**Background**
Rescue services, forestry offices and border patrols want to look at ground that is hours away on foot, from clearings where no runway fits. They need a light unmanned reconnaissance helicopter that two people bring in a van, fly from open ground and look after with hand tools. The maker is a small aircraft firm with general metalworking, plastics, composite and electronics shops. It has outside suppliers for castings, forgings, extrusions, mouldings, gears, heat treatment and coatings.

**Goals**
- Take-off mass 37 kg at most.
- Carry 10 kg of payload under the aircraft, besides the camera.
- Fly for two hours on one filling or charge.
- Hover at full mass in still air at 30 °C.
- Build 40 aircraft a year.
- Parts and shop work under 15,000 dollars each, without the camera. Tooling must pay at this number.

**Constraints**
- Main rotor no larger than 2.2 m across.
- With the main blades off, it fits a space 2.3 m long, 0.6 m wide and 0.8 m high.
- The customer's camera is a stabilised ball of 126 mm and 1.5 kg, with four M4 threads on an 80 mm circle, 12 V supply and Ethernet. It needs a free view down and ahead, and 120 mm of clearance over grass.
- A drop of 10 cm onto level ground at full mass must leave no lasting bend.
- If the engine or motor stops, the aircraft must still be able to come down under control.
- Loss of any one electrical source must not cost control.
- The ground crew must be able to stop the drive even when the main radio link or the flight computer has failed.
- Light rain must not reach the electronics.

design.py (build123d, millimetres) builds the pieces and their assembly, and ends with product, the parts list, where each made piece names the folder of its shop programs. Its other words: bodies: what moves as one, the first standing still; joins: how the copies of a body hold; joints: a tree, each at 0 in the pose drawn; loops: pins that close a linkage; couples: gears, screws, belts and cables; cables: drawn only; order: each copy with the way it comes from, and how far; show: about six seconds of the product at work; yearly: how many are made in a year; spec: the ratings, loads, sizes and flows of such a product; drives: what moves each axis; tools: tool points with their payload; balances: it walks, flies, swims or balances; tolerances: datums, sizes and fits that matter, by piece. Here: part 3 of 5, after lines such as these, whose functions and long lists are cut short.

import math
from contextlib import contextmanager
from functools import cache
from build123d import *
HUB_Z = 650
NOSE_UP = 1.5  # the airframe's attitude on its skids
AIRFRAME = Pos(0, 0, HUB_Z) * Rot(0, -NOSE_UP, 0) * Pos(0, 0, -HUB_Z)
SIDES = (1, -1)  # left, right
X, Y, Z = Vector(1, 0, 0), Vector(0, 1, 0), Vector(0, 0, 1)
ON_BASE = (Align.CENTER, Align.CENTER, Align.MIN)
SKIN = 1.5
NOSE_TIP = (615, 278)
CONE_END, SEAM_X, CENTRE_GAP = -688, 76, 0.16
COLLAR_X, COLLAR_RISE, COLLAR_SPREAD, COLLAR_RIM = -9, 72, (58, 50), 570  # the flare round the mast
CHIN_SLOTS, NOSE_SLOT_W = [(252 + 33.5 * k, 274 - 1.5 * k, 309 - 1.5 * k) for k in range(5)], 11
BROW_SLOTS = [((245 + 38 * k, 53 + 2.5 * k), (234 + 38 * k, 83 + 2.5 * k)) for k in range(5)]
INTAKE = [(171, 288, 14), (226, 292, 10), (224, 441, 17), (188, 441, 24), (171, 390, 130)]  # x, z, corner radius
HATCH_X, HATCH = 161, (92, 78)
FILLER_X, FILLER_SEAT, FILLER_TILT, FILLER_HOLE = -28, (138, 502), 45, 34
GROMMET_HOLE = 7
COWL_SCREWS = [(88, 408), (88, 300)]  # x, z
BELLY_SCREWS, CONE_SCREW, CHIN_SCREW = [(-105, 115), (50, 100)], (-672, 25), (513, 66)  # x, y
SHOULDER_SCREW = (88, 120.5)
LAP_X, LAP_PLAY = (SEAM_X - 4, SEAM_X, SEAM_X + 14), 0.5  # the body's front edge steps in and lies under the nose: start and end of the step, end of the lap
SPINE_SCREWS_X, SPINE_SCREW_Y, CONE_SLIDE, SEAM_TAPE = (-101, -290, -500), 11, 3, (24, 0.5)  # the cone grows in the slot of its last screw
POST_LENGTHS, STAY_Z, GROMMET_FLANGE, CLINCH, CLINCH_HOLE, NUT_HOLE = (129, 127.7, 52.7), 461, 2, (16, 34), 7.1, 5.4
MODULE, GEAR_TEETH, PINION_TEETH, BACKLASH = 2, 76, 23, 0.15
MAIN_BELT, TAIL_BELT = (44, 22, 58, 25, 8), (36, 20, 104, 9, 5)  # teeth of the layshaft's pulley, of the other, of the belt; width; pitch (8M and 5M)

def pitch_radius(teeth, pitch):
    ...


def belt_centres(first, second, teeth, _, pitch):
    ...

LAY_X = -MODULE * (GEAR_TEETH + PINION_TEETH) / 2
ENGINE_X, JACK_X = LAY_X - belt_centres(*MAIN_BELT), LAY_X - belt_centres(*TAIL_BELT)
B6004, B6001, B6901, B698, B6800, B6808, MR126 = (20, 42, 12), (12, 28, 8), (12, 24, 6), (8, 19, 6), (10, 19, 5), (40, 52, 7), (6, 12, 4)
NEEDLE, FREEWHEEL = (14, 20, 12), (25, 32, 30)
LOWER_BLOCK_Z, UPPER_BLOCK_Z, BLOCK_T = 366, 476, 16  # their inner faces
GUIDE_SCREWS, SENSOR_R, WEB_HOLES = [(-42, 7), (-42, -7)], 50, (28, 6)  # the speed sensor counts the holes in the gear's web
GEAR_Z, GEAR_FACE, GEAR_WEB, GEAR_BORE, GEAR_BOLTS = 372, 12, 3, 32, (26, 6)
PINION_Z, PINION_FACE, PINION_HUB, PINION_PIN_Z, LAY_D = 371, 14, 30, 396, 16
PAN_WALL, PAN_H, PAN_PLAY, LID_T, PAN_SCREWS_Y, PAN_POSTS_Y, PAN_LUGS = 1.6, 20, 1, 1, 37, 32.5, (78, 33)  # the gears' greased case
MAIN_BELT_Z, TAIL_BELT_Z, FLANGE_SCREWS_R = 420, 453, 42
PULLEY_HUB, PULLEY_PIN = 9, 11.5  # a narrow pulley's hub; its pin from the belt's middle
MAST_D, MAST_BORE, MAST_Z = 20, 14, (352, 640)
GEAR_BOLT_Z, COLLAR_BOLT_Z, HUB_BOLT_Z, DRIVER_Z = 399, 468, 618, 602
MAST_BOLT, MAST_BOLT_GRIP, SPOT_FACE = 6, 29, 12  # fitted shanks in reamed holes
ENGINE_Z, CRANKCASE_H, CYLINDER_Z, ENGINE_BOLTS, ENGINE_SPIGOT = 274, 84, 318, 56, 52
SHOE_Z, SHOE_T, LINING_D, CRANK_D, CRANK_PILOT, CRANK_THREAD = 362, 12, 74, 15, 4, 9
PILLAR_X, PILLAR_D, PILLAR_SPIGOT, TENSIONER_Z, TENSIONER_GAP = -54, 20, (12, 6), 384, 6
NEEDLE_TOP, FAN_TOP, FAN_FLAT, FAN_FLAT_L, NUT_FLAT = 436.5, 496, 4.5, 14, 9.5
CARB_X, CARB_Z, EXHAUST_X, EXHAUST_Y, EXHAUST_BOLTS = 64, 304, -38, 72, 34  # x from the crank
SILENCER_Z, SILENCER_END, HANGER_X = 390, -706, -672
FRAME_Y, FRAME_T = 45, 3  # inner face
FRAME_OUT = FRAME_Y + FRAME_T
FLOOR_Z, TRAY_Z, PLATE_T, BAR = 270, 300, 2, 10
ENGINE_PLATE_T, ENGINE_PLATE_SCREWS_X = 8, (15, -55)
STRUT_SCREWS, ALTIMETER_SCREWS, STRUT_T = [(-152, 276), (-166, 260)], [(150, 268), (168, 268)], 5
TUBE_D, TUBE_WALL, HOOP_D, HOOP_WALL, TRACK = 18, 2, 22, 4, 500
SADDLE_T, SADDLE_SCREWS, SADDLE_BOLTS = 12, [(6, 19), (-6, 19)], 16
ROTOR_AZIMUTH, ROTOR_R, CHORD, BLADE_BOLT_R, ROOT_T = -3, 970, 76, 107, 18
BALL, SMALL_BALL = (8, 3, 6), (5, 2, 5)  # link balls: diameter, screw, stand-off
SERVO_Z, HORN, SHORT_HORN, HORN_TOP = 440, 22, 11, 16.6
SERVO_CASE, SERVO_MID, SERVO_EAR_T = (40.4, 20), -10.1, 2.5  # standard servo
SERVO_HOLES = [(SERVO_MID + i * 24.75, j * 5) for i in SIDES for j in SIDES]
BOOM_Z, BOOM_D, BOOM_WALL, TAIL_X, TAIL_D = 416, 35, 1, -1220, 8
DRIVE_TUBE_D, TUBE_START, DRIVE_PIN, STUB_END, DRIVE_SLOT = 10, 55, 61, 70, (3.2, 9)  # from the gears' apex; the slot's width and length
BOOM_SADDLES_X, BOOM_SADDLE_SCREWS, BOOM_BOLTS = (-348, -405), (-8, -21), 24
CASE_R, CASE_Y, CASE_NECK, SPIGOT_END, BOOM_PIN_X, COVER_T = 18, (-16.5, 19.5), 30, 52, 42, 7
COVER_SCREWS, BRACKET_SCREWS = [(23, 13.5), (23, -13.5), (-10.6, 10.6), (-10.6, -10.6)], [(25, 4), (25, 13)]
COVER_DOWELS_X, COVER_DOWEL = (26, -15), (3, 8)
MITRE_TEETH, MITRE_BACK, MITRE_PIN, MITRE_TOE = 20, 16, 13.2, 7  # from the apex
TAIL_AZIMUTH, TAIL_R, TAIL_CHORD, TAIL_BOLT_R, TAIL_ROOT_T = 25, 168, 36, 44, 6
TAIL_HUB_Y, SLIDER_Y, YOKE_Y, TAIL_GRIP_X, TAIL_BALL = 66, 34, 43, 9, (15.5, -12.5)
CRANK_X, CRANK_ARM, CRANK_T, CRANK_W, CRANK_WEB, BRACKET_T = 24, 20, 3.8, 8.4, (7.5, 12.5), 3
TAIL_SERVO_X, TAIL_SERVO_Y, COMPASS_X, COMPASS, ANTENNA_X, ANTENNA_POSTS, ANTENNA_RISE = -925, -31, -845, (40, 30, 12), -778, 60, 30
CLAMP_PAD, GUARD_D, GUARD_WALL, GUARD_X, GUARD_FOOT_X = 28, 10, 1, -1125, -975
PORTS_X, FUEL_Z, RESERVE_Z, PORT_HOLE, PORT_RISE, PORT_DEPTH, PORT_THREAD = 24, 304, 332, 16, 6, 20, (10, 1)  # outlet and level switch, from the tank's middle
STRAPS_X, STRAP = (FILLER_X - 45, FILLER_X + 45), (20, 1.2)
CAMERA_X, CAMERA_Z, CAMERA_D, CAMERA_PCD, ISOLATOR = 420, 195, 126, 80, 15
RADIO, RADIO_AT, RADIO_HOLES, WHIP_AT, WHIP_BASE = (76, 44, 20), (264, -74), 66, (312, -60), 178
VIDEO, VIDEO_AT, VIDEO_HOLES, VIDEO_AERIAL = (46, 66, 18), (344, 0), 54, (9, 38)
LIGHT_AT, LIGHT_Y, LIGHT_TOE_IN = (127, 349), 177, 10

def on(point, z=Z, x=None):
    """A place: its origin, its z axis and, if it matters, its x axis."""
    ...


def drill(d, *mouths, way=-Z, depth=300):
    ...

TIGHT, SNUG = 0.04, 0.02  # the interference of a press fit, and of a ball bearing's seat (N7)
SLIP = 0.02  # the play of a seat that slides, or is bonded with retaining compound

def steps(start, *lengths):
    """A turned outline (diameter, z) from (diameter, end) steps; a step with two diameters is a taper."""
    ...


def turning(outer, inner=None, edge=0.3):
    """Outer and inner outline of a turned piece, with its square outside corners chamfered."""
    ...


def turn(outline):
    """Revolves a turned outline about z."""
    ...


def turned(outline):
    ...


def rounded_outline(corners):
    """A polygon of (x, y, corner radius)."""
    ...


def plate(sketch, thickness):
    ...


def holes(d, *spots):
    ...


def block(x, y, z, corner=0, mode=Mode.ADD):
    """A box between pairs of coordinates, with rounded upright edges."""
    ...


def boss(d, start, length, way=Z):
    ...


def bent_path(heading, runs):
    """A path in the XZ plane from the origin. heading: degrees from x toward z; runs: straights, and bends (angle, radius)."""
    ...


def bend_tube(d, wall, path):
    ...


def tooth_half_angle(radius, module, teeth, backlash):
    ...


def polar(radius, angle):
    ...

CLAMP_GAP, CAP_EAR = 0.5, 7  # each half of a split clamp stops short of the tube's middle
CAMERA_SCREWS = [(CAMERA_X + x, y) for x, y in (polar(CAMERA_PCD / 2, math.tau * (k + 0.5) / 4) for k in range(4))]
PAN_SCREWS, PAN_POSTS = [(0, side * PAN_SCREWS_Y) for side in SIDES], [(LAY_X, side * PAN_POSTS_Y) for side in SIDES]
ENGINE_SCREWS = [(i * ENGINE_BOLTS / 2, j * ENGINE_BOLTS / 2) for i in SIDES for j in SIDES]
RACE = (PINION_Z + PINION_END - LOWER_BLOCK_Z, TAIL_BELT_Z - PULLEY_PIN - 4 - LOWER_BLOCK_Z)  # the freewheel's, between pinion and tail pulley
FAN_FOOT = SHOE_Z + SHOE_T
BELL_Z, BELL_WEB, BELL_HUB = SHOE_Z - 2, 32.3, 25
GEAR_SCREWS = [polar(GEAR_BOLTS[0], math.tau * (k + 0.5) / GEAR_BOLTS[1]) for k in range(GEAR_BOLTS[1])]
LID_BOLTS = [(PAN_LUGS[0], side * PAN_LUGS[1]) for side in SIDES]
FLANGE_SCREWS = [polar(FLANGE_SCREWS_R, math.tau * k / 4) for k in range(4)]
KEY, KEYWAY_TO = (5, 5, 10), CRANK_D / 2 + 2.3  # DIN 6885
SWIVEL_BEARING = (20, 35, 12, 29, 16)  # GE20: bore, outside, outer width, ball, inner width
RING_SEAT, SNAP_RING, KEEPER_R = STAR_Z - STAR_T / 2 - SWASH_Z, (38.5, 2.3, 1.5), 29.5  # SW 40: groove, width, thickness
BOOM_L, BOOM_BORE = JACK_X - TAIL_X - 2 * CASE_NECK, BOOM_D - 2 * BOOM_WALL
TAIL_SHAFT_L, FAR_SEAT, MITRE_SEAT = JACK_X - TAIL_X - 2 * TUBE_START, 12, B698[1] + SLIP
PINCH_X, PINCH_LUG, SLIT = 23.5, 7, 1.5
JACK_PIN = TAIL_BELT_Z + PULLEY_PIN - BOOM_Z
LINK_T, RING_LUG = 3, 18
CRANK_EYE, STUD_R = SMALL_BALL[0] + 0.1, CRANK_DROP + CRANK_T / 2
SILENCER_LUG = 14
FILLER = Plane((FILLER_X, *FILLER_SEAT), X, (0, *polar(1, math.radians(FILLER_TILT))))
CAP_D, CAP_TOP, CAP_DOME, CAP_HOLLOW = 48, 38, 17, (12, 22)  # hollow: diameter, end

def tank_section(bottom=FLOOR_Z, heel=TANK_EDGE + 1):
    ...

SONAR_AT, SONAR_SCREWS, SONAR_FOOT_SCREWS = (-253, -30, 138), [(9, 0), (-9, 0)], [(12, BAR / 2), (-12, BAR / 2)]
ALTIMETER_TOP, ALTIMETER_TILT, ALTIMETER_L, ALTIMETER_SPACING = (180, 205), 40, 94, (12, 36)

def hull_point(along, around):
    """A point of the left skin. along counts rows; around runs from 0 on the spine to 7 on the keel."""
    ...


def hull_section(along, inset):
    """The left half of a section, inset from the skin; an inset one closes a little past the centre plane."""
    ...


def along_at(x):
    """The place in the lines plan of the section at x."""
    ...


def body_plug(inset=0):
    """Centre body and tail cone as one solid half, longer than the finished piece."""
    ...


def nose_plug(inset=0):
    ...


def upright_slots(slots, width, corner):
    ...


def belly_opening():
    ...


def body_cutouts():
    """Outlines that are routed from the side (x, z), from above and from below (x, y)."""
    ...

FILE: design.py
@cache
def nose_cutouts():
    with BuildSketch() as side:
        add(upright_slots(CHIN_SLOTS, NOSE_SLOT_W, 3))
        add(rounded_outline(INTAKE))
        with Locations(*COWL_SCREWS):
            Circle(GROMMET_HOLE / 2)
        with Locations(LIGHT_AT):
            Circle(2.5)
    with BuildSketch() as above:
        with Locations((HATCH_X, 0)):
            Ellipse(HATCH[0] / 2, HATCH[1] / 2)
        with Locations(SHOULDER_SCREW):
            Circle(GROMMET_HOLE / 2)
        for inner, outer in BROW_SLOTS:
            SlotCenterPoint(((inner[0] + outer[0]) / 2, (inner[1] + outer[1]) / 2), outer, NOSE_SLOT_W)
    with BuildSketch() as below:
        add(belly_opening())
        with Locations(CHIN_SCREW):
            Circle(GROMMET_HOLE / 2)
    return side.sketch, above.sketch, below.sketch


def panel(plug, x0, x1, cutouts):
    """A left shell half: the skin between x0 and x1, less its openings."""
    side, above, below = cutouts
    with BuildPart() as half:
        add(plug() & Pos(x0, CENTRE_GAP / 2, 200) * Solid.make_box(x1 - x0, 220, COLLAR_RIM - 200))
        add(plug(SKIN), mode=Mode.SUBTRACT)
        for sketch, plane, way in ((side, Plane.XZ.offset(-40), Y), (above, Plane.XY.offset(380), Z), (below, Plane.XY.offset(365), -Z)):
            extrude(plane * sketch, amount=200, dir=way, mode=Mode.SUBTRACT)
    return half.part


@cache
def make_left_body():
    with BuildPart() as half:
        add(panel(body_plug, CONE_END, LAP_X[2], body_cutouts()))
        with Locations(FILLER):
            Cylinder(FILLER_HOLE / 2, 12, mode=Mode.SUBTRACT)
    return half.part


@cache
def make_left_nose():
    return panel(nose_plug, SEAM_X, NOSE_TIP[0] + 10, nose_cutouts())


def make_right_body():
    return mirror(make_left_body(), Plane.XZ)


def make_right_nose():
    return mirror(make_left_nose(), Plane.XZ)


def spine_seat(x):
    """The outer skin's plane at a pair of the spine's screws."""
    def skin(at):
        around = min((k / 200 for k in range(100)), key=lambda v: abs(hull_point(along_at(at), v).Y - SPINE_SCREW_Y))
        return Vector(at, 0, hull_point(along_at(at), around).Z)

    forward = (skin(x + 4) - skin(x - 4)).normalized()
    return on(skin(x), forward.cross(Y), forward)


def make_spine_strap():
    """Ties the body's halves together under the spine"""
    with BuildSketch() as outline:
        SlotCenterToCenter(2 * SPINE_SCREW_Y, 14, rotation=90)
        holes(NUT_HOLE, *[(0, side * SPINE_SCREW_Y) for side in SIDES])
    return plate(outline.sketch, PLATE_T)


def make_seam_tape():
    """Laid wet inside the nose's centre seam, from the hatch to the tip"""
    (width, thickness), first, last = SEAM_TAPE, along_at(HATCH_X + HATCH[0] / 2 + 4), along_at(NOSE_TIP[0] - 30)

    def section(along):
        skin = max(hull_section(along, SKIN).edges(), key=lambda edge: edge.length)
        half = [skin.position_at(width / 6 * k, position_mode=PositionMode.LENGTH) for k in range(4)]
        upper = [Vector(p.X, -p.Y, p.Z) for p in half[:0:-1]] + [Vector(half[0].X, 0, half[0].Z), *half[1:]]
        return Wire.make_polygon(upper + [p - Z * thickness for p in upper[::-1]])

    return Solid.make_loft([section(first + (last - first) * k / 24) for k in range(25)])


# ================================================================ Bought: fasteners and bearings
CAP_HEADS, BUTTON_HEADS = {2: (3.8, 1.5), 3: (5.5, 2.5), 4: (7, 3), 5: (8.5, 4), 6: (10, 5), 8: (13, 6)}, {3: (5.7, 2), 4: (7.6, 2.5), 5: (9.5, 3), 6: (10.5, 4)}  # diameter, key


def hexagon(flats, z, height, mode=Mode.ADD):
    with BuildSketch(Plane.XY.offset(z)) as section:
        RegularPolygon(flats / 2, 6, major_radius=False)
    extrude(section.sketch, height, mode=mode)


def make_cap_screw(d, length):
    head, key = CAP_HEADS[d]
    with BuildPart() as screw:
        turn((steps(-length, (0.78 * d, d, 0.12 * d - length), (d, 0), (head, 0.9 * d), (head, 0.9 * head, d)), None))
        hexagon(key, 0.45 * d, d, Mode.SUBTRACT)
    return screw.part


def make_button_screw(d, length):
    head, key = BUTTON_HEADS[d]
    with BuildPart() as screw:
        turn((steps(-length, (0.78 * d, d, 0.12 * d - length), (d, 0), (head, 0.08 * d), (head, 0.88 * head, 0.26 * d), (0.88 * head, 0.5 * head, 0.55 * d)), None))
        hexagon(key, 0.2 * d, d, Mode.SUBTRACT)
    return screw.part


def make_nut(d, flats, metal, height=0):
    with BuildPart() as nut:
        hexagon(flats, 0, metal)
        if height:
            boss(0.9 * flats, (0, 0, metal), height - metal)
        drill(d, (0, 0, 0), way=Z)
    return nut.part


def make_shoulder_screw(d, length, thread_d, thread_l, head, head_h=None):
    with BuildPart() as screw:
        turn((steps(-thread_l, (thread_d, 0), (d - 0.02, length), (head, length + (head_h or d - 1))), None))
        hexagon(d / 2, length + 1, d, Mode.SUBTRACT)
    return screw.part


def make_ring(bore, outside, width):
    return turned((steps(0, (outside, width)), steps(0, (bore, width))))


def make_pin(d, length):
    return turned(turning(steps(0, (d, length)), edge=d / 10))


def make_spring_pin(d, length):
    return turned(turning(steps(-length / 2, (d, length / 2)), steps(-length / 2, (0.6 * d, length / 2)), d / 16))


def make_rod(length):
    return turned(turning(steps(-length, (3, 0))))


def make_standoff(length, stud=0):
    with BuildPart() as standoff:
        hexagon(5.5, 0, length)
        drill(3, (0, 0, length), depth=6 if stud else length)
        if stud:
            boss(3, (0, 0, 0), stud, -Z)
    return standoff.part


def make_boom_post(length, stud):
    with BuildPart() as post:
        hexagon(7, 0, length)
        drill(4, (0, 0, length), depth=8)
        boss(4, (0, 0, 0), stud, -Z)
    return post.part


def make_clinch_nut():
    return turned((steps(-0.9, (NUT_HOLE, 0), (7.9, 2)), steps(-0.9, (4, 2))))


def make_snap_ring():
    groove, width, thickness = SNAP_RING
    with BuildPart() as ring:
        add(make_ring(groove, groove + 2 * width, thickness))
        block((0, groove), (-2, 2), (0, thickness), mode=Mode.SUBTRACT)
    return ring.part


def make_inner_ring(bore, outside, width):
    return make_ring(bore, bore + 0.32 * (outside - bore), width)


def make_outer_ring(bore, outside, width):
    return turned((turning(steps(0, (outside, width)))[0], steps(0, (bore + 0.32 * (outside - bore) + 0.3, width))))


def make_needle_cup():
    bore, outside, width = NEEDLE
    return turned((turning(steps(0, (outside, width)))[0], steps(0, (bore + 0.6, 1), (outside - 2, width - 1), (bore + 0.6, width))))


def make_needles():
    bore, outside, width = NEEDLE
    return turned((steps(1.1, (outside - 2.04, width - 1.1)), steps(1.1, (bore, width - 1.1))))


def make_thrust_race(bore, outside, width):
    """The washer that seats in the housing."""
    return make_ring(bore + 0.3, outside, width / 3)


def make_thrust_cage(bore, outside, width):
    """The balls or needles, and the washer that turns with the shaft."""
    return turned((steps(width / 3, (outside - 1.5, 2 * width / 3), (outside - 0.3, width)), steps(width / 3, (bore + 0.02, width))))


def make_swivel_ball():
    bore, _, _, ball, width = SWIVEL_BEARING
    with BuildPart() as ring:
        Sphere(ball / 2)
        Cylinder(ball, width, mode=Mode.INTERSECT)
        Cylinder(bore / 2 + 0.03, width, mode=Mode.SUBTRACT)
    return ring.part


def make_swivel_race():
    _, outside, width, ball, _ = SWIVEL_BEARING
    with BuildPart() as ring:
        Cylinder(outside / 2, width)
        Sphere(ball / 2 + 0.04, mode=Mode.SUBTRACT)
    return ring.part


def make_grommet(bore, hole, outside, flange):
    """The skin's outer face lies on z = 0."""
    return turned((turning(steps(-SKIN - flange, (outside, -SKIN), (hole, 0), (outside, flange)))[0], steps(-SKIN - flange, (bore, flange))))


def make_bearing_holder():
    return turned((turning(steps(0, (BOOM_BORE + 0.6, B6800[2] + 4)))[0], steps(0, (16, 2), (B6800[1] - 0.6, B6800[2] + 4))))


def make_breather():
    return turned((steps(-1.5, (16, 0), (CAP_HOLLOW[0] + 0.5, 8), (CAP_HOLLOW[0] + 0.5, CAP_HOLLOW[0] - 1, 10)), steps(-1.5, (2, 10))))


def make_exhaust_plug():
    return turned(turning(steps(-10, (11.5, 12.4, -8), (12.4, 0), (22, 5), (22, 10, 20))))


def make_tube_plug():
    return turned((steps(-10, (TUBE_D - 2 * TUBE_WALL - 1, TUBE_D - 2 * TUBE_WALL + 0.04, -9), (TUBE_D - 2 * TUBE_WALL + 0.04, 0), (TUBE_D, 1.5), (TUBE_D, 15, 3.5), (15, 8, 5)), None))


# ================================================================ Bought: links and servos
LINK_END, ROD_GAP, BALL_TOP, SMALL_BALL_TOP = 20, 11, 4.2, 2.8


def make_link_ball(d, screw, stand_off, top):
    with BuildPart() as ball:
        Sphere(d / 2)
        boss(0.58 * d, (0, 0, -stand_off), stand_off + top)
        drill(screw + 0.05, (0, 0, top))
    return ball.part

def make_link_eye():
    with BuildPart() as eye:
        with Locations(on((0, 0, 0), X)):
            add(turned((steps(4.5, (3, 3.3, 6.5), (3.3, 5.5, 8), (5.5, LINK_END)), None)))
        Cylinder(6, 3.4)
        Sphere(BALL[0] / 2 + 0.04, mode=Mode.SUBTRACT)
        drill(3, (LINK_END, 0, 0), way=-X, depth=LINK_END - ROD_GAP + 1.5)
    return eye.part


def make_tail_link():
    length = TAIL_HUB_Y - YOKE_Y
    with BuildPart() as link:
        with BuildSketch():
            Circle(3.8)
            with Locations((length / 2, 0)):
                SlotCenterToCenter(length, 5.4)
            holes(3.03, (length, 0))
        extrude(amount=LINK_T / 2, both=True)
        Sphere(SMALL_BALL[0] / 2 + 0.03, mode=Mode.SUBTRACT)
        for side in SIDES:
            with Locations((0, 0, side * (LINK_T / 2 + 0.4))):
                Cylinder(4.2, 2, mode=Mode.SUBTRACT)
    return link.part


def make_pushrod(length):
    return turned((steps(-length, (3, 10 - length), (5, -10), (3, 0)), None))


def make_ball_stud():
    drop = STUD_R - RING_LUG
    with BuildPart() as stud:
        turn((steps(-4.5, (3, 0), (4.6, 1), (2.6, drop)), None))
        with Locations((0, 0, drop)):
            Sphere(2.5)
    return stud.part


def make_servo():
    length, width = SERVO_CASE
    with BuildPart() as servo:
        block((SERVO_MID - length / 2, SERVO_MID + length / 2), (-width / 2, width / 2), (-26.7, 10), 1)
        block((SERVO_MID - 27.25, SERVO_MID + 27.25), (-width / 2, width / 2), (0, SERVO_EAR_T), 1.6)
        boss(13, (0, 0, 10), 1.6)
        boss(10, (-8, 0, 10), 1.6)
        drill(4.4, *[(x, y, SERVO_EAR_T) for x, y in SERVO_HOLES], depth=SERVO_EAR_T)
        drill(6, (0, 0, 11.6), depth=6)
    return servo.part


def make_servo_output():
    return turned((steps(6, (5.9, 15.4)), None))


def make_servo_horn():
    with BuildPart() as horn:
        turn((steps(12, (8.4, HORN_TOP), (5.4, HORN_TOP + 1.5)), None))
        with BuildSketch(Plane.XY.offset(HORN_TOP - 3)):
            with Locations((HORN / 2, 0)):
                SlotCenterToCenter(HORN, 6.5)
            holes(3, (HORN, 0), (SHORT_HORN, 0))
        extrude(amount=3)
        drill(5.9, (0, 0, 15.4))
    return horn.part


# ================================================================ Bought: belts, gears and engine
TOOTH_FORMS = {5: (1.17, 0.57, 4.3, 3.2), 8: (1.9, 0.69, 7.2, 5.4)}  # by pitch: the belt's back and land from its cords; twice a groove's depth, and its width
FLANGE, PULLEY_WEB, PULLEY_HUB_D = 2, 6, 52  # a pulley's flange with its play; the large pulley's web and hub


def pulley_rim(teeth, width, pitch, flanges=SIDES):
    """About the belt's middle."""
    _, land, *groove = TOOTH_FORMS[pitch]
    rim, half = pitch_radius(teeth, pitch) - land, width / 2 + 0.5
    with BuildSketch() as section:
        Circle(rim)
        with PolarLocations(rim, teeth):
            SlotOverall(*groove, mode=Mode.SUBTRACT)
    extrude(section.sketch, half, both=True)
    for side in flanges:
        boss(2 * rim + 6, (0, 0, side * half), FLANGE - 0.5, Z * side)


def make_tail_pulley(teeth, bore, hub, pin):
    with BuildPart() as pulley:
        pulley_rim(teeth, *TAIL_BELT[3:])
        boss(hub, (0, 0, TAIL_BELT[3] / 2 + FLANGE), PULLEY_HUB)
        drill(bore, (0, 0, 30))
        drill(pin, (30, 0, PULLEY_PIN), way=-X)
    return pulley.part


def make_engine_pulley():
    with BuildPart() as pulley:
        pulley_rim(MAIN_BELT[1], *MAIN_BELT[3:], flanges=())
        boss(31, (0, 0, 0), MAIN_BELT[3] / 2 + 2.5, -Z)
        drill(BELL_HUB - TIGHT, (0, 0, 30))
    return pulley.part


def make_freewheel_pulley():
    top, foot = MAIN_BELT[3] / 2 + 0.5, -MAIN_BELT[3] / 2 - FLANGE
    with BuildPart() as pulley:
        pulley_rim(MAIN_BELT[0], *MAIN_BELT[3:], flanges=[-1])
        drill(96, (0, 0, top - PULLEY_WEB))
        boss(PULLEY_HUB_D, (0, 0, foot), RACE[1] - RACE[0] - 2.1)
        drill(FREEWHEEL[1] - TIGHT, (0, 0, 30))
        drill(18, *[(*polar(37, math.tau * (k + 0.5) / 4), top) for k in range(4)])
        drill(3, *[(x, y, top) for x, y in FLANGE_SCREWS])
    return pulley.part


def make_belt(first, second, teeth, width, pitch):
    """Round a pulley at the origin and one toward -x; teeth are drawn on the free spans."""
    centres, r1, r2 = belt_centres(first, second, teeth, width, pitch), pitch_radius(first, pitch), pitch_radius(second, pitch)
    lean, (back, land, _, groove) = math.asin((r1 - r2) / centres), TOOTH_FORMS[pitch]

    def loop(out):
        a, b = Vector(*polar(r1 + out, math.pi / 2 + lean)), Vector(*polar(r2 + out, math.pi / 2 + lean)) - X * centres
        a2, b2 = Vector(a.X, -a.Y), Vector(b.X, -b.Y)
        return a, b, Face(Wire([Edge.make_line(a, b), Edge.make_three_point_arc(b, X * -(centres + r2 + out), b2), Edge.make_line(b2, a2), Edge.make_three_point_arc(a2, X * (r1 + out), a)]))

    a, b, inside = loop(-land)
    spots = [a + (b - a).normalized() * s for s in range(3 * pitch, int((b - a).length) - 2 * pitch, pitch)]
    with BuildPart() as belt:
        with BuildSketch():
            add(loop(back)[2])
            add(inside, mode=Mode.SUBTRACT)
            with Locations(*[(p.X, side * (p.Y - pitch / 10)) for p in spots for side in SIDES]):
                Circle(0.48 * groove)
        extrude(amount=width / 2, both=True)
    return belt.part


def make_mitre_gear():
    """Module 1, about the apex."""
    pitch, slant = MITRE_TEETH / 2, math.sqrt(0.5)
    cone = pitch / slant
    gap = [(h, (cone + h) * (math.pi * slant / MITRE_TEETH - tooth_half_angle(cone + h, 1, MITRE_TEETH / slant, 0.15))) for h in (-1.25, -0.5, 0.25, 1.1)]
    points = [Vector(pitch + h * slant, sense * half, pitch - h * slant) for sense in SIDES for h, half in gap[::sense]]
    cutter = Solid.make_loft([Wire.make_polygon([p * size for p in points]) for size in (0.6, 1.1)], ruled=True)
    with BuildPart() as gear:
        with BuildSketch(Plane.XZ):
            Polygon((4, MITRE_TOE), (5.5, MITRE_TOE), (5.5, 8), (6.4, 8), (7.7, 6.7), (10.7, 9.3), (8.8, 11.2), (7, 11.2), (7, MITRE_BACK), (4, MITRE_BACK), align=None)
        revolve(axis=Axis.Z)
        with PolarLocations(0, MITRE_TEETH, 180 / MITRE_TEETH):
            add(cutter, mode=Mode.SUBTRACT)
        drill(2.5, (10, 0, MITRE_PIN), way=-X)
    return gear.part


CYLINDER_H, CARB_H, CARB_HALF, PAD_SCREWS = CYLINDER_Z - ENGINE_Z, CARB_Z - ENGINE_Z, 13, [side * EXHAUST_BOLTS / 2 for side in SIDES]
THROTTLE_Y, FUEL_INLET = HORN_TOP + BALL[2] - FRAME_Y, (CARB_X + 14, 28, CARB_H - 8)


def make_engine():
    with BuildPart() as engine:
        block((-36, 36), (-36, 36), (0, 12), 8)
        boss(ENGINE_SPIGOT - SLIP, (0, 0, 0), 4, -Z)
        turn((steps(12, (72, 84, 18), (84, 68), (84, 46, 76), (46, CRANKCASE_H)), None))
        for side in SIDES:
            fins = [run for y in range(52, 107, 6) for run in ((50, y), (72, y + 2))]
            with Locations(on((0, 0, CYLINDER_H), Y * side)):
                add(turned((steps(0, *fins, (20, 112), (16, 128), (16, 11, 131)), None)))
            block((EXHAUST_X, 0), sorted((side * (EXHAUST_Y - 22), side * (EXHAUST_Y + 22))), (CYLINDER_H - 12, CYLINDER_H + 12))
            drill(18, (EXHAUST_X, side * EXHAUST_Y, CYLINDER_H), way=X, depth=14)
            drill(5, *[(EXHAUST_X, side * EXHAUST_Y + y, CYLINDER_H) for y in PAD_SCREWS], way=X, depth=11)
        block((30, CARB_X + 14), (-CARB_HALF, CARB_HALF), (CARB_H - 15, CARB_H + 15), 2)
        with Locations(on((CARB_X, 0, CARB_H), X)):
            add(turned(turning(steps(14, (22, 24), (44, 54)), edge=2)))  # air filter
        boss(6, (CARB_X, CARB_HALF, CARB_H - 8), FUEL_INLET[1] + 3 - CARB_HALF, Y)  # fuel inlet
        boss(4.6, (CARB_X, *FUEL_INLET[1:]), FUEL_INLET[0] - CARB_X, X)
        drill(5.1, (CARB_X, -CARB_HALF, CARB_H), way=Y, depth=12)
        drill(20.1, (0, 0, CRANKCASE_H), depth=40)
        drill(6, *[(x, y, 0) for x, y in ENGINE_SCREWS], way=Z, depth=11)
    return engine.part


KEY_Z, KEY_SEAT = SHOE_Z + 0.7, CRANK_D / 2 - 3


def make_key():
    with BuildPart() as key:
        with BuildSketch(Plane.YZ.offset(KEY_SEAT)):
            with Locations((0, KEY_Z - SHOE_Z + KEY[2] / 2)):
                SlotOverall(KEY[2], KEY[0], rotation=90)
        extrude(amount=KEY[1])
    return key.part


def make_crankshaft():
    """Its outer end, from the shoulder that the clutch sits on."""
    with BuildPart() as crank:
        turn((steps(ENGINE_Z + CRANKCASE_H - 39.9 - SHOE_Z, (20, 0), (CRANK_D - 0.01, SHOE_T + CRANK_PILOT - 0.5), (10, SHOE_T + CRANK_PILOT + CRANK_THREAD)), None))
        add(make_key(), mode=Mode.SUBTRACT)
    return crank.part


def make_throttle_lever():
    """z points away from the carburettor, from the lever's outer face."""
    with BuildPart() as lever:
        with BuildSketch():
            with Locations((HORN / 2, 0)):
                SlotCenterToCenter(HORN, 8)
            holes(3, (HORN, 0))
        extrude(amount=-3)
        boss(5, (0, 0, 0), 15.3, -Z)
    return lever.part


CAN_D, CAN_X, HEADER_D, TAILPIPE, WRAP_T = 40, (-450, -580), 22, (14, 48), 4  # the can's straight part; the tailpipe's diameter and length
PORT_X, SILENCER_RISE, HEADER_SLOPE = ENGINE_X + EXHAUST_X, SILENCER_Z - CYLINDER_Z, 50


def header_path(start=0):
    """From so far behind the exhaust port, which is at x = 0."""
    slope = math.radians(HEADER_SLOPE)
    return Pos(-start, 0) * bent_path(180, [14 - start, (-HEADER_SLOPE, 35), (SILENCER_RISE - 70 * (1 - math.cos(slope))) / math.sin(slope), (HEADER_SLOPE, 35), 12])


CAN = steps(-(header_path() @ 1).X, (HEADER_D, CAN_D, PORT_X - CAN_X[0]), (CAN_D, PORT_X - CAN_X[1]), (CAN_D, TAILPIPE[0], PORT_X - SILENCER_END - TAILPIPE[1]))


def make_silencer():
    with BuildPart() as silencer:
        bend_tube(HEADER_D, 1, header_path())
        with BuildSketch(Plane.YZ):
            SlotOverall(44, 24)
            holes(HEADER_D - 2, (0, 0))
            holes(5.5, *[(y, 0) for y in PAD_SCREWS])
        extrude(amount=-4)
        with Locations(on((0, 0, SILENCER_RISE), -X)):
            outside = [*CAN, (TAILPIPE[0], PORT_X - SILENCER_END)]
            add(turned((outside, [(d - 2, s) for d, s in outside])))
        lug = HANGER_X - PORT_X
        for side in SIDES:
            block((lug - 7, lug + 7), sorted((side * 6.3, side * (SILENCER_LUG + 6))), (SILENCER_RISE - 2, SILENCER_RISE + 2.5))
            drill(4, (lug, side * SILENCER_LUG, SILENCER_RISE + 3), depth=6)
    return silencer.part


def make_heat_wrap():
    """Over header and can, from the flange's screws to the tailpipe."""
    with BuildPart() as wrap:
        bend_tube(HEADER_D + 2 * WRAP_T, WRAP_T, header_path(10))
        with Locations(on((0, 0, SILENCER_RISE), -X)):
            add(turned(([(d + 2 * WRAP_T, s) for d, s in CAN], CAN)))
    return wrap.part


# ================================================================ Bought: equipment
CAMERA_NECK, CAMERA_CHEEK, CAMERA_TOP = 66.5, 44, TRAY_Z - ISOLATOR - CAMERA_Z
CAMERA_STUDS = [(x - CAMERA_X, y) for x, y in CAMERA_SCREWS]


def make_camera_base():
    with BuildPart() as base:
        turn((steps(CAMERA_NECK + 0.3, (88, CAMERA_TOP)), None))
        drill(40.1, (0, 0, CAMERA_NECK), way=Z, depth=15)
        drill(4, *[(x, y, CAMERA_TOP) for x, y in CAMERA_STUDS], depth=11)
    return base.part


def camera_ball(grown=0):
    with BuildPart() as ball:
        Sphere(CAMERA_D / 2 + grown, rotation=(90, 0, 0))
        Box(2 * CAMERA_D, 2 * (CAMERA_CHEEK + grown), 2 * CAMERA_D, mode=Mode.INTERSECT)
        boss(20 + grown / 4, (0, -CAMERA_CHEEK - 8 - grown, 0), 2 * (CAMERA_CHEEK + 8 + grown), Y)
    return ball.part


def make_camera_yoke():
    with BuildPart() as yoke:
        Sphere(CAMERA_D / 2, rotation=(90, 0, 0))
        boss(104, (0, 0, 20), CAMERA_NECK - 20)
        boss(40, (0, 0, CAMERA_NECK), 14.9)
        add(camera_ball(0.4), mode=Mode.SUBTRACT)
    return yoke.part


WINDOW_D, WINDOW_X = 44, 54


def make_camera_head():
    with BuildPart() as head:
        add(camera_ball())
        drill(WINDOW_D, (WINDOW_X, 0, 0), way=X)
    return head.part


def make_window():
    return make_pin(WINDOW_D, 3)


def make_isolator():
    with BuildPart() as mount:
        turn((steps(-10, (4, 0), (ISOLATOR, 1.5), (ISOLATOR - 1, ISOLATOR - 1.5), (ISOLATOR, ISOLATOR)), None))
        drill(4, (0, 0, ISOLATOR), depth=4.5)
    return mount.part


def make_box(size, corner, d=0, spots=(), depth=8):
    """A cased unit that stands on z = 0, with holes in its underside."""
    with BuildPart() as unit:
        Box(*size, align=ON_BASE)
        fillet(unit.edges().filter_by(Axis.X), corner)
        if spots:
            drill(d, *[(x, y, 0) for x, y in spots], way=Z, depth=depth)
    return unit.part


def make_pack_strap(width, height):
    """Over a pack and down through the tray, where its sewn ends bear; z = 0 is the tray's underside."""
    t, half = STRAP[1], width / 2
    with BuildPart() as strap:
        with BuildSketch(Plane.YZ):
            side = [(half + 6, 0, 0), (half + t, 0, 0), (half + t, height + t, 3 + t)]
            inner = [(half, height, 3), (half, -t, 0), (half + 6, -t, 0)]
            add(rounded_outline(side + [(-y, z, r) for y, z, r in (inner + side)[::-1]] + inner))
        extrude(amount=STRAP[0] / 2, both=True)
    return strap.part


def make_tank_strap():
    with BuildPart() as strap:
        with BuildSketch(Plane.YZ):
            band = tank_section(FLOOR_Z - PLATE_T, 0.1)
            add(band)
            offset(amount=STRAP[1])
            add(band, mode=Mode.SUBTRACT)
        extrude(amount=STRAP[0] / 2, both=True)
    return strap.part


COUPLING_L, LEVEL_SWITCH_L = 28, 12


def make_fuel_coupling():
    """Both halves, from the boss's face; the pick-up's barb lies inside the tank."""
    with BuildPart() as coupling:
        turn((steps(-PORT_DEPTH - 10, (4, 4.6, -PORT_DEPTH - 8), (4.6, -PORT_DEPTH), (PORT_THREAD[0], 0), (14, 15), (9, 19), (4.6, COUPLING_L - 2), (4.6, 4, COUPLING_L)), None))
        drill(2.5, (0, 0, COUPLING_L))
    return coupling.part


def make_pick_up():
    """A soft hose whose weighted end follows the fuel."""
    path = bent_path(0, [10.5, (-60, 20), 5])
    with BuildPart() as hose:
        bend_tube(6.5, 1.1, path)
        with Locations(on(path @ 1, path % 1)):
            add(make_ring(3, 8.5, 16))
    return hose.part


def make_level_switch():
    return turned((steps(-PORT_DEPTH - 4, (1, 7, -PORT_DEPTH), (PORT_THREAD[0], 0), (13, LEVEL_SWITCH_L)), None))


FILTER_BARB, FILTER_H, FILTER_INLET, FILTER_OUTLET = 24, 52, Vector(*polar(1, math.radians(55))), Vector(*polar(1, math.radians(145)))
FEED_Z = ENGINE_Z + FUEL_INLET[2]


def make_fuel_filter():
    """The shut-off valve's coil is on top."""
    with BuildPart() as unit:
        turn(turning(steps(0, (26, FILTER_H - 12), (18, FILTER_H)), edge=1.5))
        for way, z in ((FILTER_INLET, FUEL_Z), (-FILTER_INLET, FUEL_Z), (FILTER_OUTLET, FEED_Z)):
            boss(4.6, (0, 0, z - FLOOR_Z), FILTER_BARB, way)
        drill(4, (0, 0, 0), way=Z, depth=9)
    return unit.part


def make_hall_sensor():
    return turned((steps(-26, (8, 0)), None))


GNSS_SCREWS = [(0, 15), (0, -15)]


def make_gnss_antenna():
    with BuildPart() as puck:
        boss(50, (0, 0, 0), 14)
        fillet(puck.edges().sort_by(Axis.Z)[-1], 7)
        drill(3, *[(x, y, 0) for x, y in GNSS_SCREWS], way=Z, depth=5)
    return puck.part


SONAR_L, SONAR_SLEEVE = 36, 14  # the sleeve is the cable's moulded relief, which passes through the foot


def make_sonar():
    with BuildPart() as sensor:
        turn(turning(steps(-SONAR_SLEEVE, (6.6, 0), (26, SONAR_L)), edge=1))
        drill(20, (0, 0, SONAR_L), depth=1.5)
        drill(3, *[(x, y, 0) for x, y in SONAR_SCREWS], way=Z, depth=5)
    return sensor.part


ALTIMETER_Y, ALTIMETER_D = 85, 62


def make_altimeter():
    """z runs down its axis; its foot lies toward -y."""
    foot = FRAME_OUT + STRUT_T - ALTIMETER_Y
    with BuildPart() as drum:
        turn(turning(steps(0, (ALTIMETER_D - 6, ALTIMETER_L - 24), (ALTIMETER_D, ALTIMETER_L)), edge=1.2))
        block((-9, 9), (foot, 0), (ALTIMETER_SPACING[0] - 8, ALTIMETER_SPACING[1] + 8))
        drill(4, *[(0, foot, s) for s in ALTIMETER_SPACING], way=Y, depth=9)
    return drum.part


def make_whip_base():
    return turned((steps(-8, (6, 0), (10, 8), (10, 6, 16), (6, WHIP_BASE)), None))


def make_whip():
    with BuildPart() as whip:
        path = bent_path(90, [10, (14, 200), 24])
        with BuildSketch():
            Circle(1.2)
        sweep(path=path)
    return whip.part


def make_switch():
    with BuildPart() as switch:
        block((-6.5, 6.5), (-4, 4), (-13, -3))
        block((-5, 5), (-0.4, 0.4), (-18.1, -13))
        boss(9, (0, 0, -3), 3 - PLATE_T)
        boss(6, (0, 0, -3), 8)
        drill(4.6, (0, 0, 5), depth=4)
    return switch.part


def make_switch_lever():
    with BuildPart() as lever:
        Sphere(2.25)
        turn((steps(0, (2, 2.5, 8.5), (2.5, 1, 9.5)), None))
    return lever.part


MASTER_DEPTH = 30


def make_master_switch():
    with BuildPart() as switch:
        block((-16.5, 16.5), (-8.5, 8.5), (-MASTER_DEPTH, -3), 2)
        boss(16, (0, 0, -3), 3 - PLATE_T)
        boss(12, (0, 0, -3), 12)
        drill(8, (0, 0, 9), depth=7)
    return switch.part


def make_master_lever():
    with BuildPart() as lever:
        Sphere(3.95)
        turn((steps(0, (3.5, 7), (6.5, 17), (6.5, 4, 19)), None))
    return lever.part


SOCKET_DEPTH = 12


def make_panel_socket(d):
    """A threaded barrel with a flange on z = 0."""
    return turned((steps(-SOCKET_DEPTH, (d, 0), (d + 3, 2), (d, 8)), None))


LIGHT_PLUG_L = 20


def make_light_plug():
    return turned((steps(0, (11, 9), (9, 6, LIGHT_PLUG_L)), [(8, 0), (8, 6), (2, 6), (2, LIGHT_PLUG_L)]))


def make_video_transmitter():
    """Stands on z = 0, with its aerial pointing up; it hangs upside down under the tray."""
    with BuildPart() as unit:
        add(make_box(VIDEO, 2, 3, [(0, side * VIDEO_HOLES / 2) for side in SIDES]))
        boss(VIDEO_AERIAL[0], (-12, 22, VIDEO[2]), VIDEO_AERIAL[1])
    return unit.part


def make_light():
    with BuildPart() as lens:
        with BuildSketch():
            Ellipse(24, 8)
        with BuildSketch(Plane.XY.offset(3.5)):
            Ellipse(22, 6.5)
        with BuildSketch(Plane.XY.offset(6)):
            Ellipse(14, 2.5)
        loft()
    return lens.part


# ================================================================ Putting it together: places, bodies, joins, joints and order
# Every screw and rod in metal that has no lock nut goes in with thread locker; the nylon link eyes grip their rods by themselves
PLACES, BODIES, JOINS, JOINTS, LOOPS, ORDER = {}, {"airframe": []}, [], [], [], []
BENCH = [ORDER]  # the lists of steps that are being filled
GROUND, DOWN, UPRIGHT, ROTOR = AIRFRAME.inverse(), Rot(180, 0, 0), Plane.XZ.location, Rot(0, 0, ROTOR_AZIMUTH)


def spot(point):
    """A point of the airframe, over the ground."""
    return [round(v, 4) for v in (AIRFRAME * Pos(point)).position]


def aim(way):
    return [round(v, 6) for v in Vector(way).rotate(Axis.Y, -NOSE_UP)]


def axis_of(where):
    return Plane(where).z_dir


def place(piece, *places, body="airframe"):
    """Places copies in the airframe's axes, and gives their names."""
    known = PLACES.setdefault(piece, [])
    copies = [f"{piece}-{len(known) + k + 1}" for k in range(len(places))]
    known.extend(AIRFRAME * where for where in places)
    BODIES.setdefault(body, []).extend(copies)
    return copies


def bring(copies, way=None, travel=60):
    """A step of the order. way: where it comes from, a list of moves, or how a band is laid in place."""
    step = {"put": [copies] if isinstance(copies, str) else copies}
    if isinstance(way, str):
        step["in_place"] = way
    elif isinstance(way, list):
        step["path"] = [aim(move) for move in way]
    elif way is not None:
        step.update({"from": aim(way), "travel": travel})
    BENCH[-1].append(step)


def join(first, second, kind="press"):
    JOINS.append([first, second, kind])


def fit(piece, where, way=None, travel=60, body="airframe", pressed=None, glued=None):
    (copy,) = place(piece, where, body=body)
    bring(copy, way, travel)
    for other, kind in ((pressed, "press"), (glued, "glue")):
        if other:
            join(copy, other, kind)
    return copy


@contextmanager
def aside(name, way=None, travel=60):
    """Builds a group on the bench, and then brings it in."""
    BENCH.append([])
    yield
    ORDER.append({"group": name, "steps": BENCH.pop()})
    bring("@" + name, way, travel)


def screw(piece, *places, body="airframe"):
    """Screws, nuts and posts that all come along one axis."""
    length = piece.partition("x")[2]
    bring(place(piece, *places, body=body), axis_of(places[0]), int(length or 10) + 10)


def bolt(d, length, head, grip, body, kind="Cap"):
    screw(f"{kind} screw M{d}x{length}", head, body=body)
    screw(f"Lock nut M{d}", head * Pos(0, 0, -grip) * DOWN, body=body)


def fitted_bolt(size, middle, grip, body, washers=SIDES):
    """A shoulder screw whose ground shank fills the whole grip; its nut bears on a washer, short of the shoulder."""
    d, length, thread_d, *_ = FITTED_BOLTS[size]
    thickness, faces = WASHERS[d][2], {1: middle * Pos(0, 0, grip / 2), -1: middle * DOWN * Pos(0, 0, grip / 2)}
    if 1 in washers:
        fit(f"Washer M{d}", faces[1], axis_of(faces[1]), 20, body)
    bring(place(f"Fitted bolt {size}", faces[1] * Pos(0, 0, thickness * (1 in washers) - length), body=body), axis_of(middle), length + 20)
    fit(f"Washer M{d}", faces[-1], axis_of(faces[-1]), 20, body)
    screw(f"Lock nut M{thread_d}", faces[-1] * Pos(0, 0, thickness), body=body)


FITTED_BOLTS = {"5x20": (5, 20, 4, 8, 9, 4), "6x30": (6, 30, 5, 9.5, 10, 4.5), "10x35": (10, 35, 8, 13, 16, 7)}  # shank and its length, thread and its length, head and its height
WASHERS = {4: (4.3, 9, 0.8), 5: (5.3, 10, 1), 6: (6.4, 11, 1.6), 10: (10.5, 18, 1.6)}


def cross_pin(size, where, body, *through):
    pin = fit(f"Spring pin {size}", where, axis_of(where), 40, body)
    for other in through:
        join(pin, other)


def bearing(name, where, way, housing, inner_body, outer_body="airframe", travel=30, fixed_by="press"):
    """Presses or bonds it into its housing, and gives the inner ring."""
    inner, outer = place(f"{name} inner ring", where, body=inner_body) + place(f"{name} outer ring", where, body=outer_body)
    bring([inner, outer], way, travel)
    join(outer, housing, fixed_by)
    return inner


def joint(name, kind, parent, child, point, axis, limits=None, **more):
    JOINTS.append({"name": name, "type": kind, "on": parent, "moves": child, "at": spot(point), "axis": aim(axis), **more} | ({"range": limits} if limits else {}))


def close(first, second, point, axis, kind="ball", **more):
    LOOPS.append({"between": [first, second], "at": spot(point), "axis": aim(axis), "type": kind, **more})


def on_frame(side, x, z, out=0):
    """A place on a side frame's outer face."""
    return on((x, side * (FRAME_OUT + out), z), Y * side, -X)


def on_boom(x, turn_by=0):
    return on((x, 0, BOOM_Z), X, Y) * Rot(0, 0, turn_by)


# ---------------------------------------------------------------- Links and servos
def link_end(name, ball, toward, body):
    """An eye with its ball; the ball's z points away from what carries it."""
    along = (toward - ball.position).normalized()
    across = axis_of(ball) - along * along.dot(axis_of(ball))
    bring(place("Link eye", on(ball.position, across, along), body=name) + place("Link ball", ball, body=body), -along, 20)


def ball_screw(ball, body, length):
    screw(f"Cap screw M3x{length}", ball * Pos(0, 0, BALL_TOP), body=body)


def link(name, rod, first, second, way, travel=30):
    """A rod between two balls, each given as (place, body, length of its screw)."""
    (a, a_body, _), (b, b_body, _) = first, second
    along = (b.position - a.position).normalized()
    with aside(name, way, travel):
        fit(rod, on((a.position + b.position) / 2 + along * ROD_LENGTHS[rod] / 2, along), body=name)
        link_end(name, a, b.position, a_body)
        link_end(name, b, a.position, b_body)
    for end in (first, second):
        ball_screw(*end)
    joint(name, "ball", a_body, name, a.position, along)
    close(name, b_body, b.position, axis_of(b))


def servo(name, where, horn_angle, limits, way, reach=HORN):
    """Fits a servo, and gives the end of the link that it works."""
    horn = where * Rot(0, 0, horn_angle)
    bring(place("Servo", where) + place("Servo output", horn, body=name), way, 50)
    screw("Button screw M3x6", *[where * Pos(x, y, SERVO_EAR_T) for x, y in SERVO_HOLES])
    fit("Servo horn", horn, way, 20, name)
    joint(name, "hinge", "airframe", name, horn.position, axis_of(where) * math.copysign(1, axis_of(where).Y or 1), limits)
    return horn * Pos(reach, 0, HORN_TOP + BALL[2]), name, 14


PUSHROD_L = TAIL_SERVO_X - TAIL_X - CRANK_X - 2 * ROD_GAP
ROD_LENGTHS = {"Rod M3x55": 55, "Rod M3x65": 65, "Rod M3x90": 90, "Pushrod": PUSHROD_L}
SWASH_SERVO = [-27, 45]  # -3 to 13 degrees of collective, with 8 of cyclic on top
TAIL_SERVO, THROTTLE = [-16, 24], [-37.5, 37.5]  # -16 to 25 degrees of tail pitch; shut to wide open


# ---------------------------------------------------------------- Transmission
SENSOR_TIP = GEAR_Z - 1


def build_gearbox():
    """Gives the lower block and its two shafts."""
    rotor, lay = dict(body="rotor"), dict(body="layshaft")
    gear, across, pan = ROTOR * Pos(0, 0, GEAR_Z), on((0, 0, 0), X), Pos(0, 0, LOWER_BLOCK_Z)
    up = lambda z: Pos(LAY_X, 0, z) * Rot(0, 0, -ROTOR_AZIMUTH * GEAR_TEETH / PINION_TEETH)
    with aside("gearbox", Y, 150):
        lower = fit("Bearing block", Pos(0, 0, LOWER_BLOCK_Z) * DOWN)
        mast_ring = bearing("Bearing 6004", Pos(0, 0, LOWER_BLOCK_Z - B6004[2]), Z, lower, "rotor")
        lay_ring = bearing("Bearing 6001", Pos(LAY_X, 0, LOWER_BLOCK_Z - B6001[2]), Z, lower, "layshaft")
        fit("Gear pan", pan, Z)
        screw("Button screw M4x10", *[pan * Pos(x, y, PAN_WALL) for x, y in PAN_SCREWS])
        fit("Hall sensor", Pos(-SENSOR_R, 0, SENSOR_TIP), -Z)
        screw("Thin nut M8", Pos(-SENSOR_R, 0, LOWER_BLOCK_Z - BLOCK_T) * DOWN)
        with aside("main gear", Z):
            fit("Gear hub", gear, **rotor)
            fit("Main gear", gear, -Z, **rotor)
            screw("Button screw M5x10", *[gear * Pos(x, y) * DOWN for x, y in GEAR_SCREWS], **rotor)
        with aside("layshaft", Z, 60):
            shaft = fit("Layshaft", up(LOWER_BLOCK_Z), pressed=lay_ring, **lay)
            pinion = fit("Pinion", up(PINION_Z) * Rot(0, 0, 180), -Z, **lay)
            cross_pin("5x28", up(PINION_PIN_Z) * across, "layshaft", pinion, shaft)
        fit("Gear lid", pan * Pos(0, 0, PAN_H), Z, 120)
        screw("Cap screw M4x30", *[pan * Pos(x, y, PAN_H + LID_T) for x, y in PAN_POSTS])
        for x, y in LID_BOLTS:
            bolt(4, 30, pan * Pos(x, y, PAN_H + LID_T), PAN_H + LID_T, "airframe")
        mast = fit("Mast", ROTOR * Pos(0, 0, MAST_Z[0]), Z, 80, pressed=mast_ring, **rotor)
        fitted_bolt("6x30", ROTOR * on((0, 0, GEAR_BOLT_Z), X), MAST_BOLT_GRIP, "rotor", [-1])
        fit("Mast collar", ROTOR * Pos(0, 0, COLLAR_BOLT_Z), Z, 200, **rotor)
        fitted_bolt("6x30", ROTOR * on((0, 0, COLLAR_BOLT_Z), X), MAST_BOLT_GRIP, "rotor", [-1])
        fit("Thrust washer", Pos(LAY_X, 0, LOWER_BLOCK_Z + RACE[0]), Z, 100, **lay)
        with aside("freewheel pulley", Z, 100):
            pulley = fit("Pulley 44", Pos(LAY_X, 0, MAIN_BELT_Z), body="freewheel")
            fit("Freewheel", Pos(LAY_X, 0, LOWER_BLOCK_Z + (sum(RACE) - FREEWHEEL[2]) / 2), Z, body="freewheel", pressed=pulley)
        fit("Thrust washer", Pos(LAY_X, 0, LOWER_BLOCK_Z + RACE[1] - 1), Z, **lay)
        pulley = fit("Pulley 36", up(TAIL_BELT_Z) * DOWN, Z, **lay)
        cross_pin("4x28", up(TAIL_BELT_Z - PULLEY_PIN) * across, "layshaft", pulley, shaft)
    joint("main rotor", "hinge", "airframe", "rotor", (0, 0, HUB_Z), -Z)
    for name in ("layshaft", "freewheel"):
        joint(name, "hinge", "airframe", name, (LAY_X, 0, MAIN_BELT_Z), Z)
    return lower, mast, shaft


def build_engine():
    """Gives the fan shaft, and the ball on the throttle lever."""
    crank, bell, up = dict(body="crank"), dict(body="bell"), lambda z: Pos(ENGINE_X, 0, z)
    lever = on((ENGINE_X + CARB_X, THROTTLE_Y + BALL[2], CARB_Z), -Y, Z)
    with aside("engine", Y, 200):
        fit("Engine plate", up(ENGINE_Z))
        bring(place("Engine", up(ENGINE_Z)) + place("Crankshaft", up(SHOE_Z), **crank) + place("Throttle lever", lever, body="throttle"), Z)
        screw("Cap screw M6x16", *[up(ENGINE_Z - ENGINE_PLATE_T) * Pos(x, y) * DOWN for x, y in ENGINE_SCREWS])
        fit("Key", up(SHOE_Z), X, **crank)
        fit("Clutch shoe", up(SHOE_Z), Z, **crank)
        shaft = fit("Fan shaft", up(FAN_FOOT), Z, **crank)
        with aside("clutch bell", Z, 150):
            drum = fit("Clutch bell", up(BELL_Z), **bell)
            fit("Clutch lining", up(BELL_Z + 1), -Z, glued=drum, **bell)
            for z, way in ((BELL_Z + BELL_WEB + 1, -Z), (NEEDLE_TOP - 1 - NEEDLE[2], Z)):
                needles = place("Needle cup", up(z), **bell) + place("Needles", up(z), **crank)
                bring(needles, way)
                join(needles[0], drum)
            fit("Pulley 22", up(MAIN_BELT_Z), Z, pressed=drum, **bell)
        fit("Fan spacer", up(NEEDLE_TOP), Z, 80, **crank)
        fit("Engine pillar", up(ENGINE_Z) * Pos(PILLAR_X, 0), Z)
        screw("Cap screw M6x16", up(ENGINE_Z - ENGINE_PLATE_T) * Pos(PILLAR_X, 0) * DOWN)
    for name in ("crank", "bell"):
        joint(name, "hinge", "airframe", name, (ENGINE_X, 0, SHOE_Z), Z)
    joint("throttle", "hinge", "airframe", "throttle", lever.position, Y)
    return shaft, (lever * Pos(HORN, 0, BALL[2]), "throttle", 14)

def mitre_box(case, shaft_turn, cross_piece, cross_turn, body):
    """A greased unit that plugs into one end of the boom. The turns are those of the two gears' pins, from the line of mesh."""
    toward, cover_side, bonded = Plane(case).x_dir, -Plane(case).y_dir, dict(travel=50, fixed_by="glue")
    gear = case * on((0, 0, 0), X, -Y) * Rot(0, 0, -shaft_turn)
    cross = case * on((0, 0, 0), -Y, X) * Rot(0, 0, cross_turn)
    with aside(f"{body} box", -toward):
        housing = fit("Mitre case", case)
        rings = [bearing("Bearing 698", case * on((x, 0, 0), X), toward, housing, "tail shaft", **bonded) for x in (MITRE_BACK, SPIGOT_END - B698[2])]
        far_ring = bearing("Bearing 698", case * on((0, FAR_SEAT, 0), Y), cover_side, housing, body, **bonded)
        stub = fit("Stub shaft", gear, toward, body="tail shaft")
        for ring in rings:
            join(ring, stub, "glue")
        cross_pin("3x12", gear * on((0, 0, DRIVE_PIN), X), "tail shaft", stub)
        wheel = fit("Mitre gear", gear, [toward * (MITRE_TOE - MITRE_BACK - 0.3), cover_side * 40], body="tail shaft")
        cross_pin("2.5x14", gear * on((0, 0, MITRE_PIN), X), "tail shaft", wheel, stub)
        with aside(f"{body} shaft", cover_side):
            spindle = fit(cross_piece, cross, body=body, pressed=far_ring)
            wheel = fit("Mitre gear", cross, -cover_side, body=body)
            cross_pin("2.5x14", cross * on((0, 0, MITRE_PIN), X), body, wheel, spindle)
            fit("Mitre spacer", cross * Pos(0, 0, -FAR_SEAT), -cover_side, body=body)
        for x in COVER_DOWELS_X:
            fit("Dowel 3x8", case * on((x, CASE_Y[0] + COVER_DOWEL[1] / 2, 0), -Y), cover_side, 20, pressed=housing)
        with aside(f"{body} cover", cover_side, 70):
            cover = fit("Mitre cover", case)
            join(bearing("Bearing 698", cross * Pos(0, 0, MITRE_BACK), -cover_side, cover, body, **bonded), spindle)
        screw("Cap screw M3x14", *[case * on((x, CASE_Y[0] - COVER_T, z), -Y) for x, z in COVER_SCREWS])
    for side in SIDES:
        screw("Button screw M4x6", case * on((BOOM_PIN_X, side * BOOM_D / 2, 0), Y * side))
    return spindle, cross


TAIL_CASE, FRONT_CASE = Pos(TAIL_X, 0, BOOM_Z), on((JACK_X, 0, BOOM_Z), -Y, -X)
MESH_TURN = 180 / MITRE_TEETH
SHAFT_TURN = (MESH_TURN - TAIL_AZIMUTH) % (2 * MESH_TURN)
ANTENNA_CLAMPS = [ANTENNA_X + side * ANTENNA_POSTS / 2 for side in SIDES]
SERVO_CLAMPS = [TAIL_SERVO_X + x for x, _ in SERVO_HOLES[::2]]
BOOM_CLAMPS = sorted([
    ("Boom clamp", HANGER_X, 0), *[("Boom clamp", x, 180) for x in ANTENNA_CLAMPS], ("Boom clamp", COMPASS_X, -90), ("Boom clamp", GUARD_FOOT_X, 0),
    *[("Servo clamp", x, 0) for x in SERVO_CLAMPS], ("Guard socket", GUARD_X, 0),
], key=lambda clamp: -clamp[1])


def build_boom():
    """Gives the tail rotor's shaft."""
    tail = TAIL_X + CASE_NECK
    with aside("boom", Y, 150):
        boom = fit("Boom", on_boom(tail))
        for piece, x, turn_by in BOOM_CLAMPS:
            join(fit(piece, on_boom(x, turn_by), -X, x - tail + 20), boom, "clamp")
            screw("Cap screw M3x14", on_boom(x, turn_by) * on((PINCH_X + 0.5, PINCH_LUG, 0), Y))
        with aside("tail shaft", -X, TAIL_SHAFT_L):
            shaft = fit("Tail shaft", on_boom(TAIL_X + TUBE_START, 180 - SHAFT_TURN), body="tail shaft")
            for share, way in ((1 / 3, -X), (2 / 3, X)):
                with aside(f"shaft support {round(3 * share)}", way, BOOM_L / 2):
                    holder = fit("Bearing holder", on_boom(tail + BOOM_L * share - 2), pressed=boom)
                    join(bearing("Bearing 6800", on_boom(tail + BOOM_L * share), X, holder, "tail shaft"), shaft, "glue")
        jackshaft, top = mitre_box(FRONT_CASE, -SHAFT_TURN, "Jackshaft", MESH_TURN - SHAFT_TURN, "jackshaft")
        pulley = fit("Pulley 20", top * Pos(0, 0, TAIL_BELT_Z - BOOM_Z), Z, body="jackshaft")
        cross_pin("2.5x14", top * on((0, 0, JACK_PIN), X), "jackshaft", pulley, jackshaft)
        output, _ = mitre_box(TAIL_CASE, SHAFT_TURN, "Output shaft", -TAIL_AZIMUTH, "tail rotor")
        for x in BOOM_SADDLES_X:
            for piece, way in (("Boom saddle", -Z), ("Boom cap", Z)):
                join(fit(piece, on_boom(x - SADDLE_T / 2), way), boom, "clamp")
            screw("Cap screw M4x16", *[Pos(x, side * BOOM_BOLTS, BOOM_Z + CAP_EAR) for side in SIDES])
    joint("jackshaft", "hinge", "airframe", "jackshaft", (JACK_X, 0, BOOM_Z), Z)
    joint("tail shaft", "hinge", "airframe", "tail shaft", (JACK_X, 0, BOOM_Z), X)
    joint("tail rotor", "hinge", "airframe", "tail rotor", (TAIL_X, 0, BOOM_Z), Y)
    return output
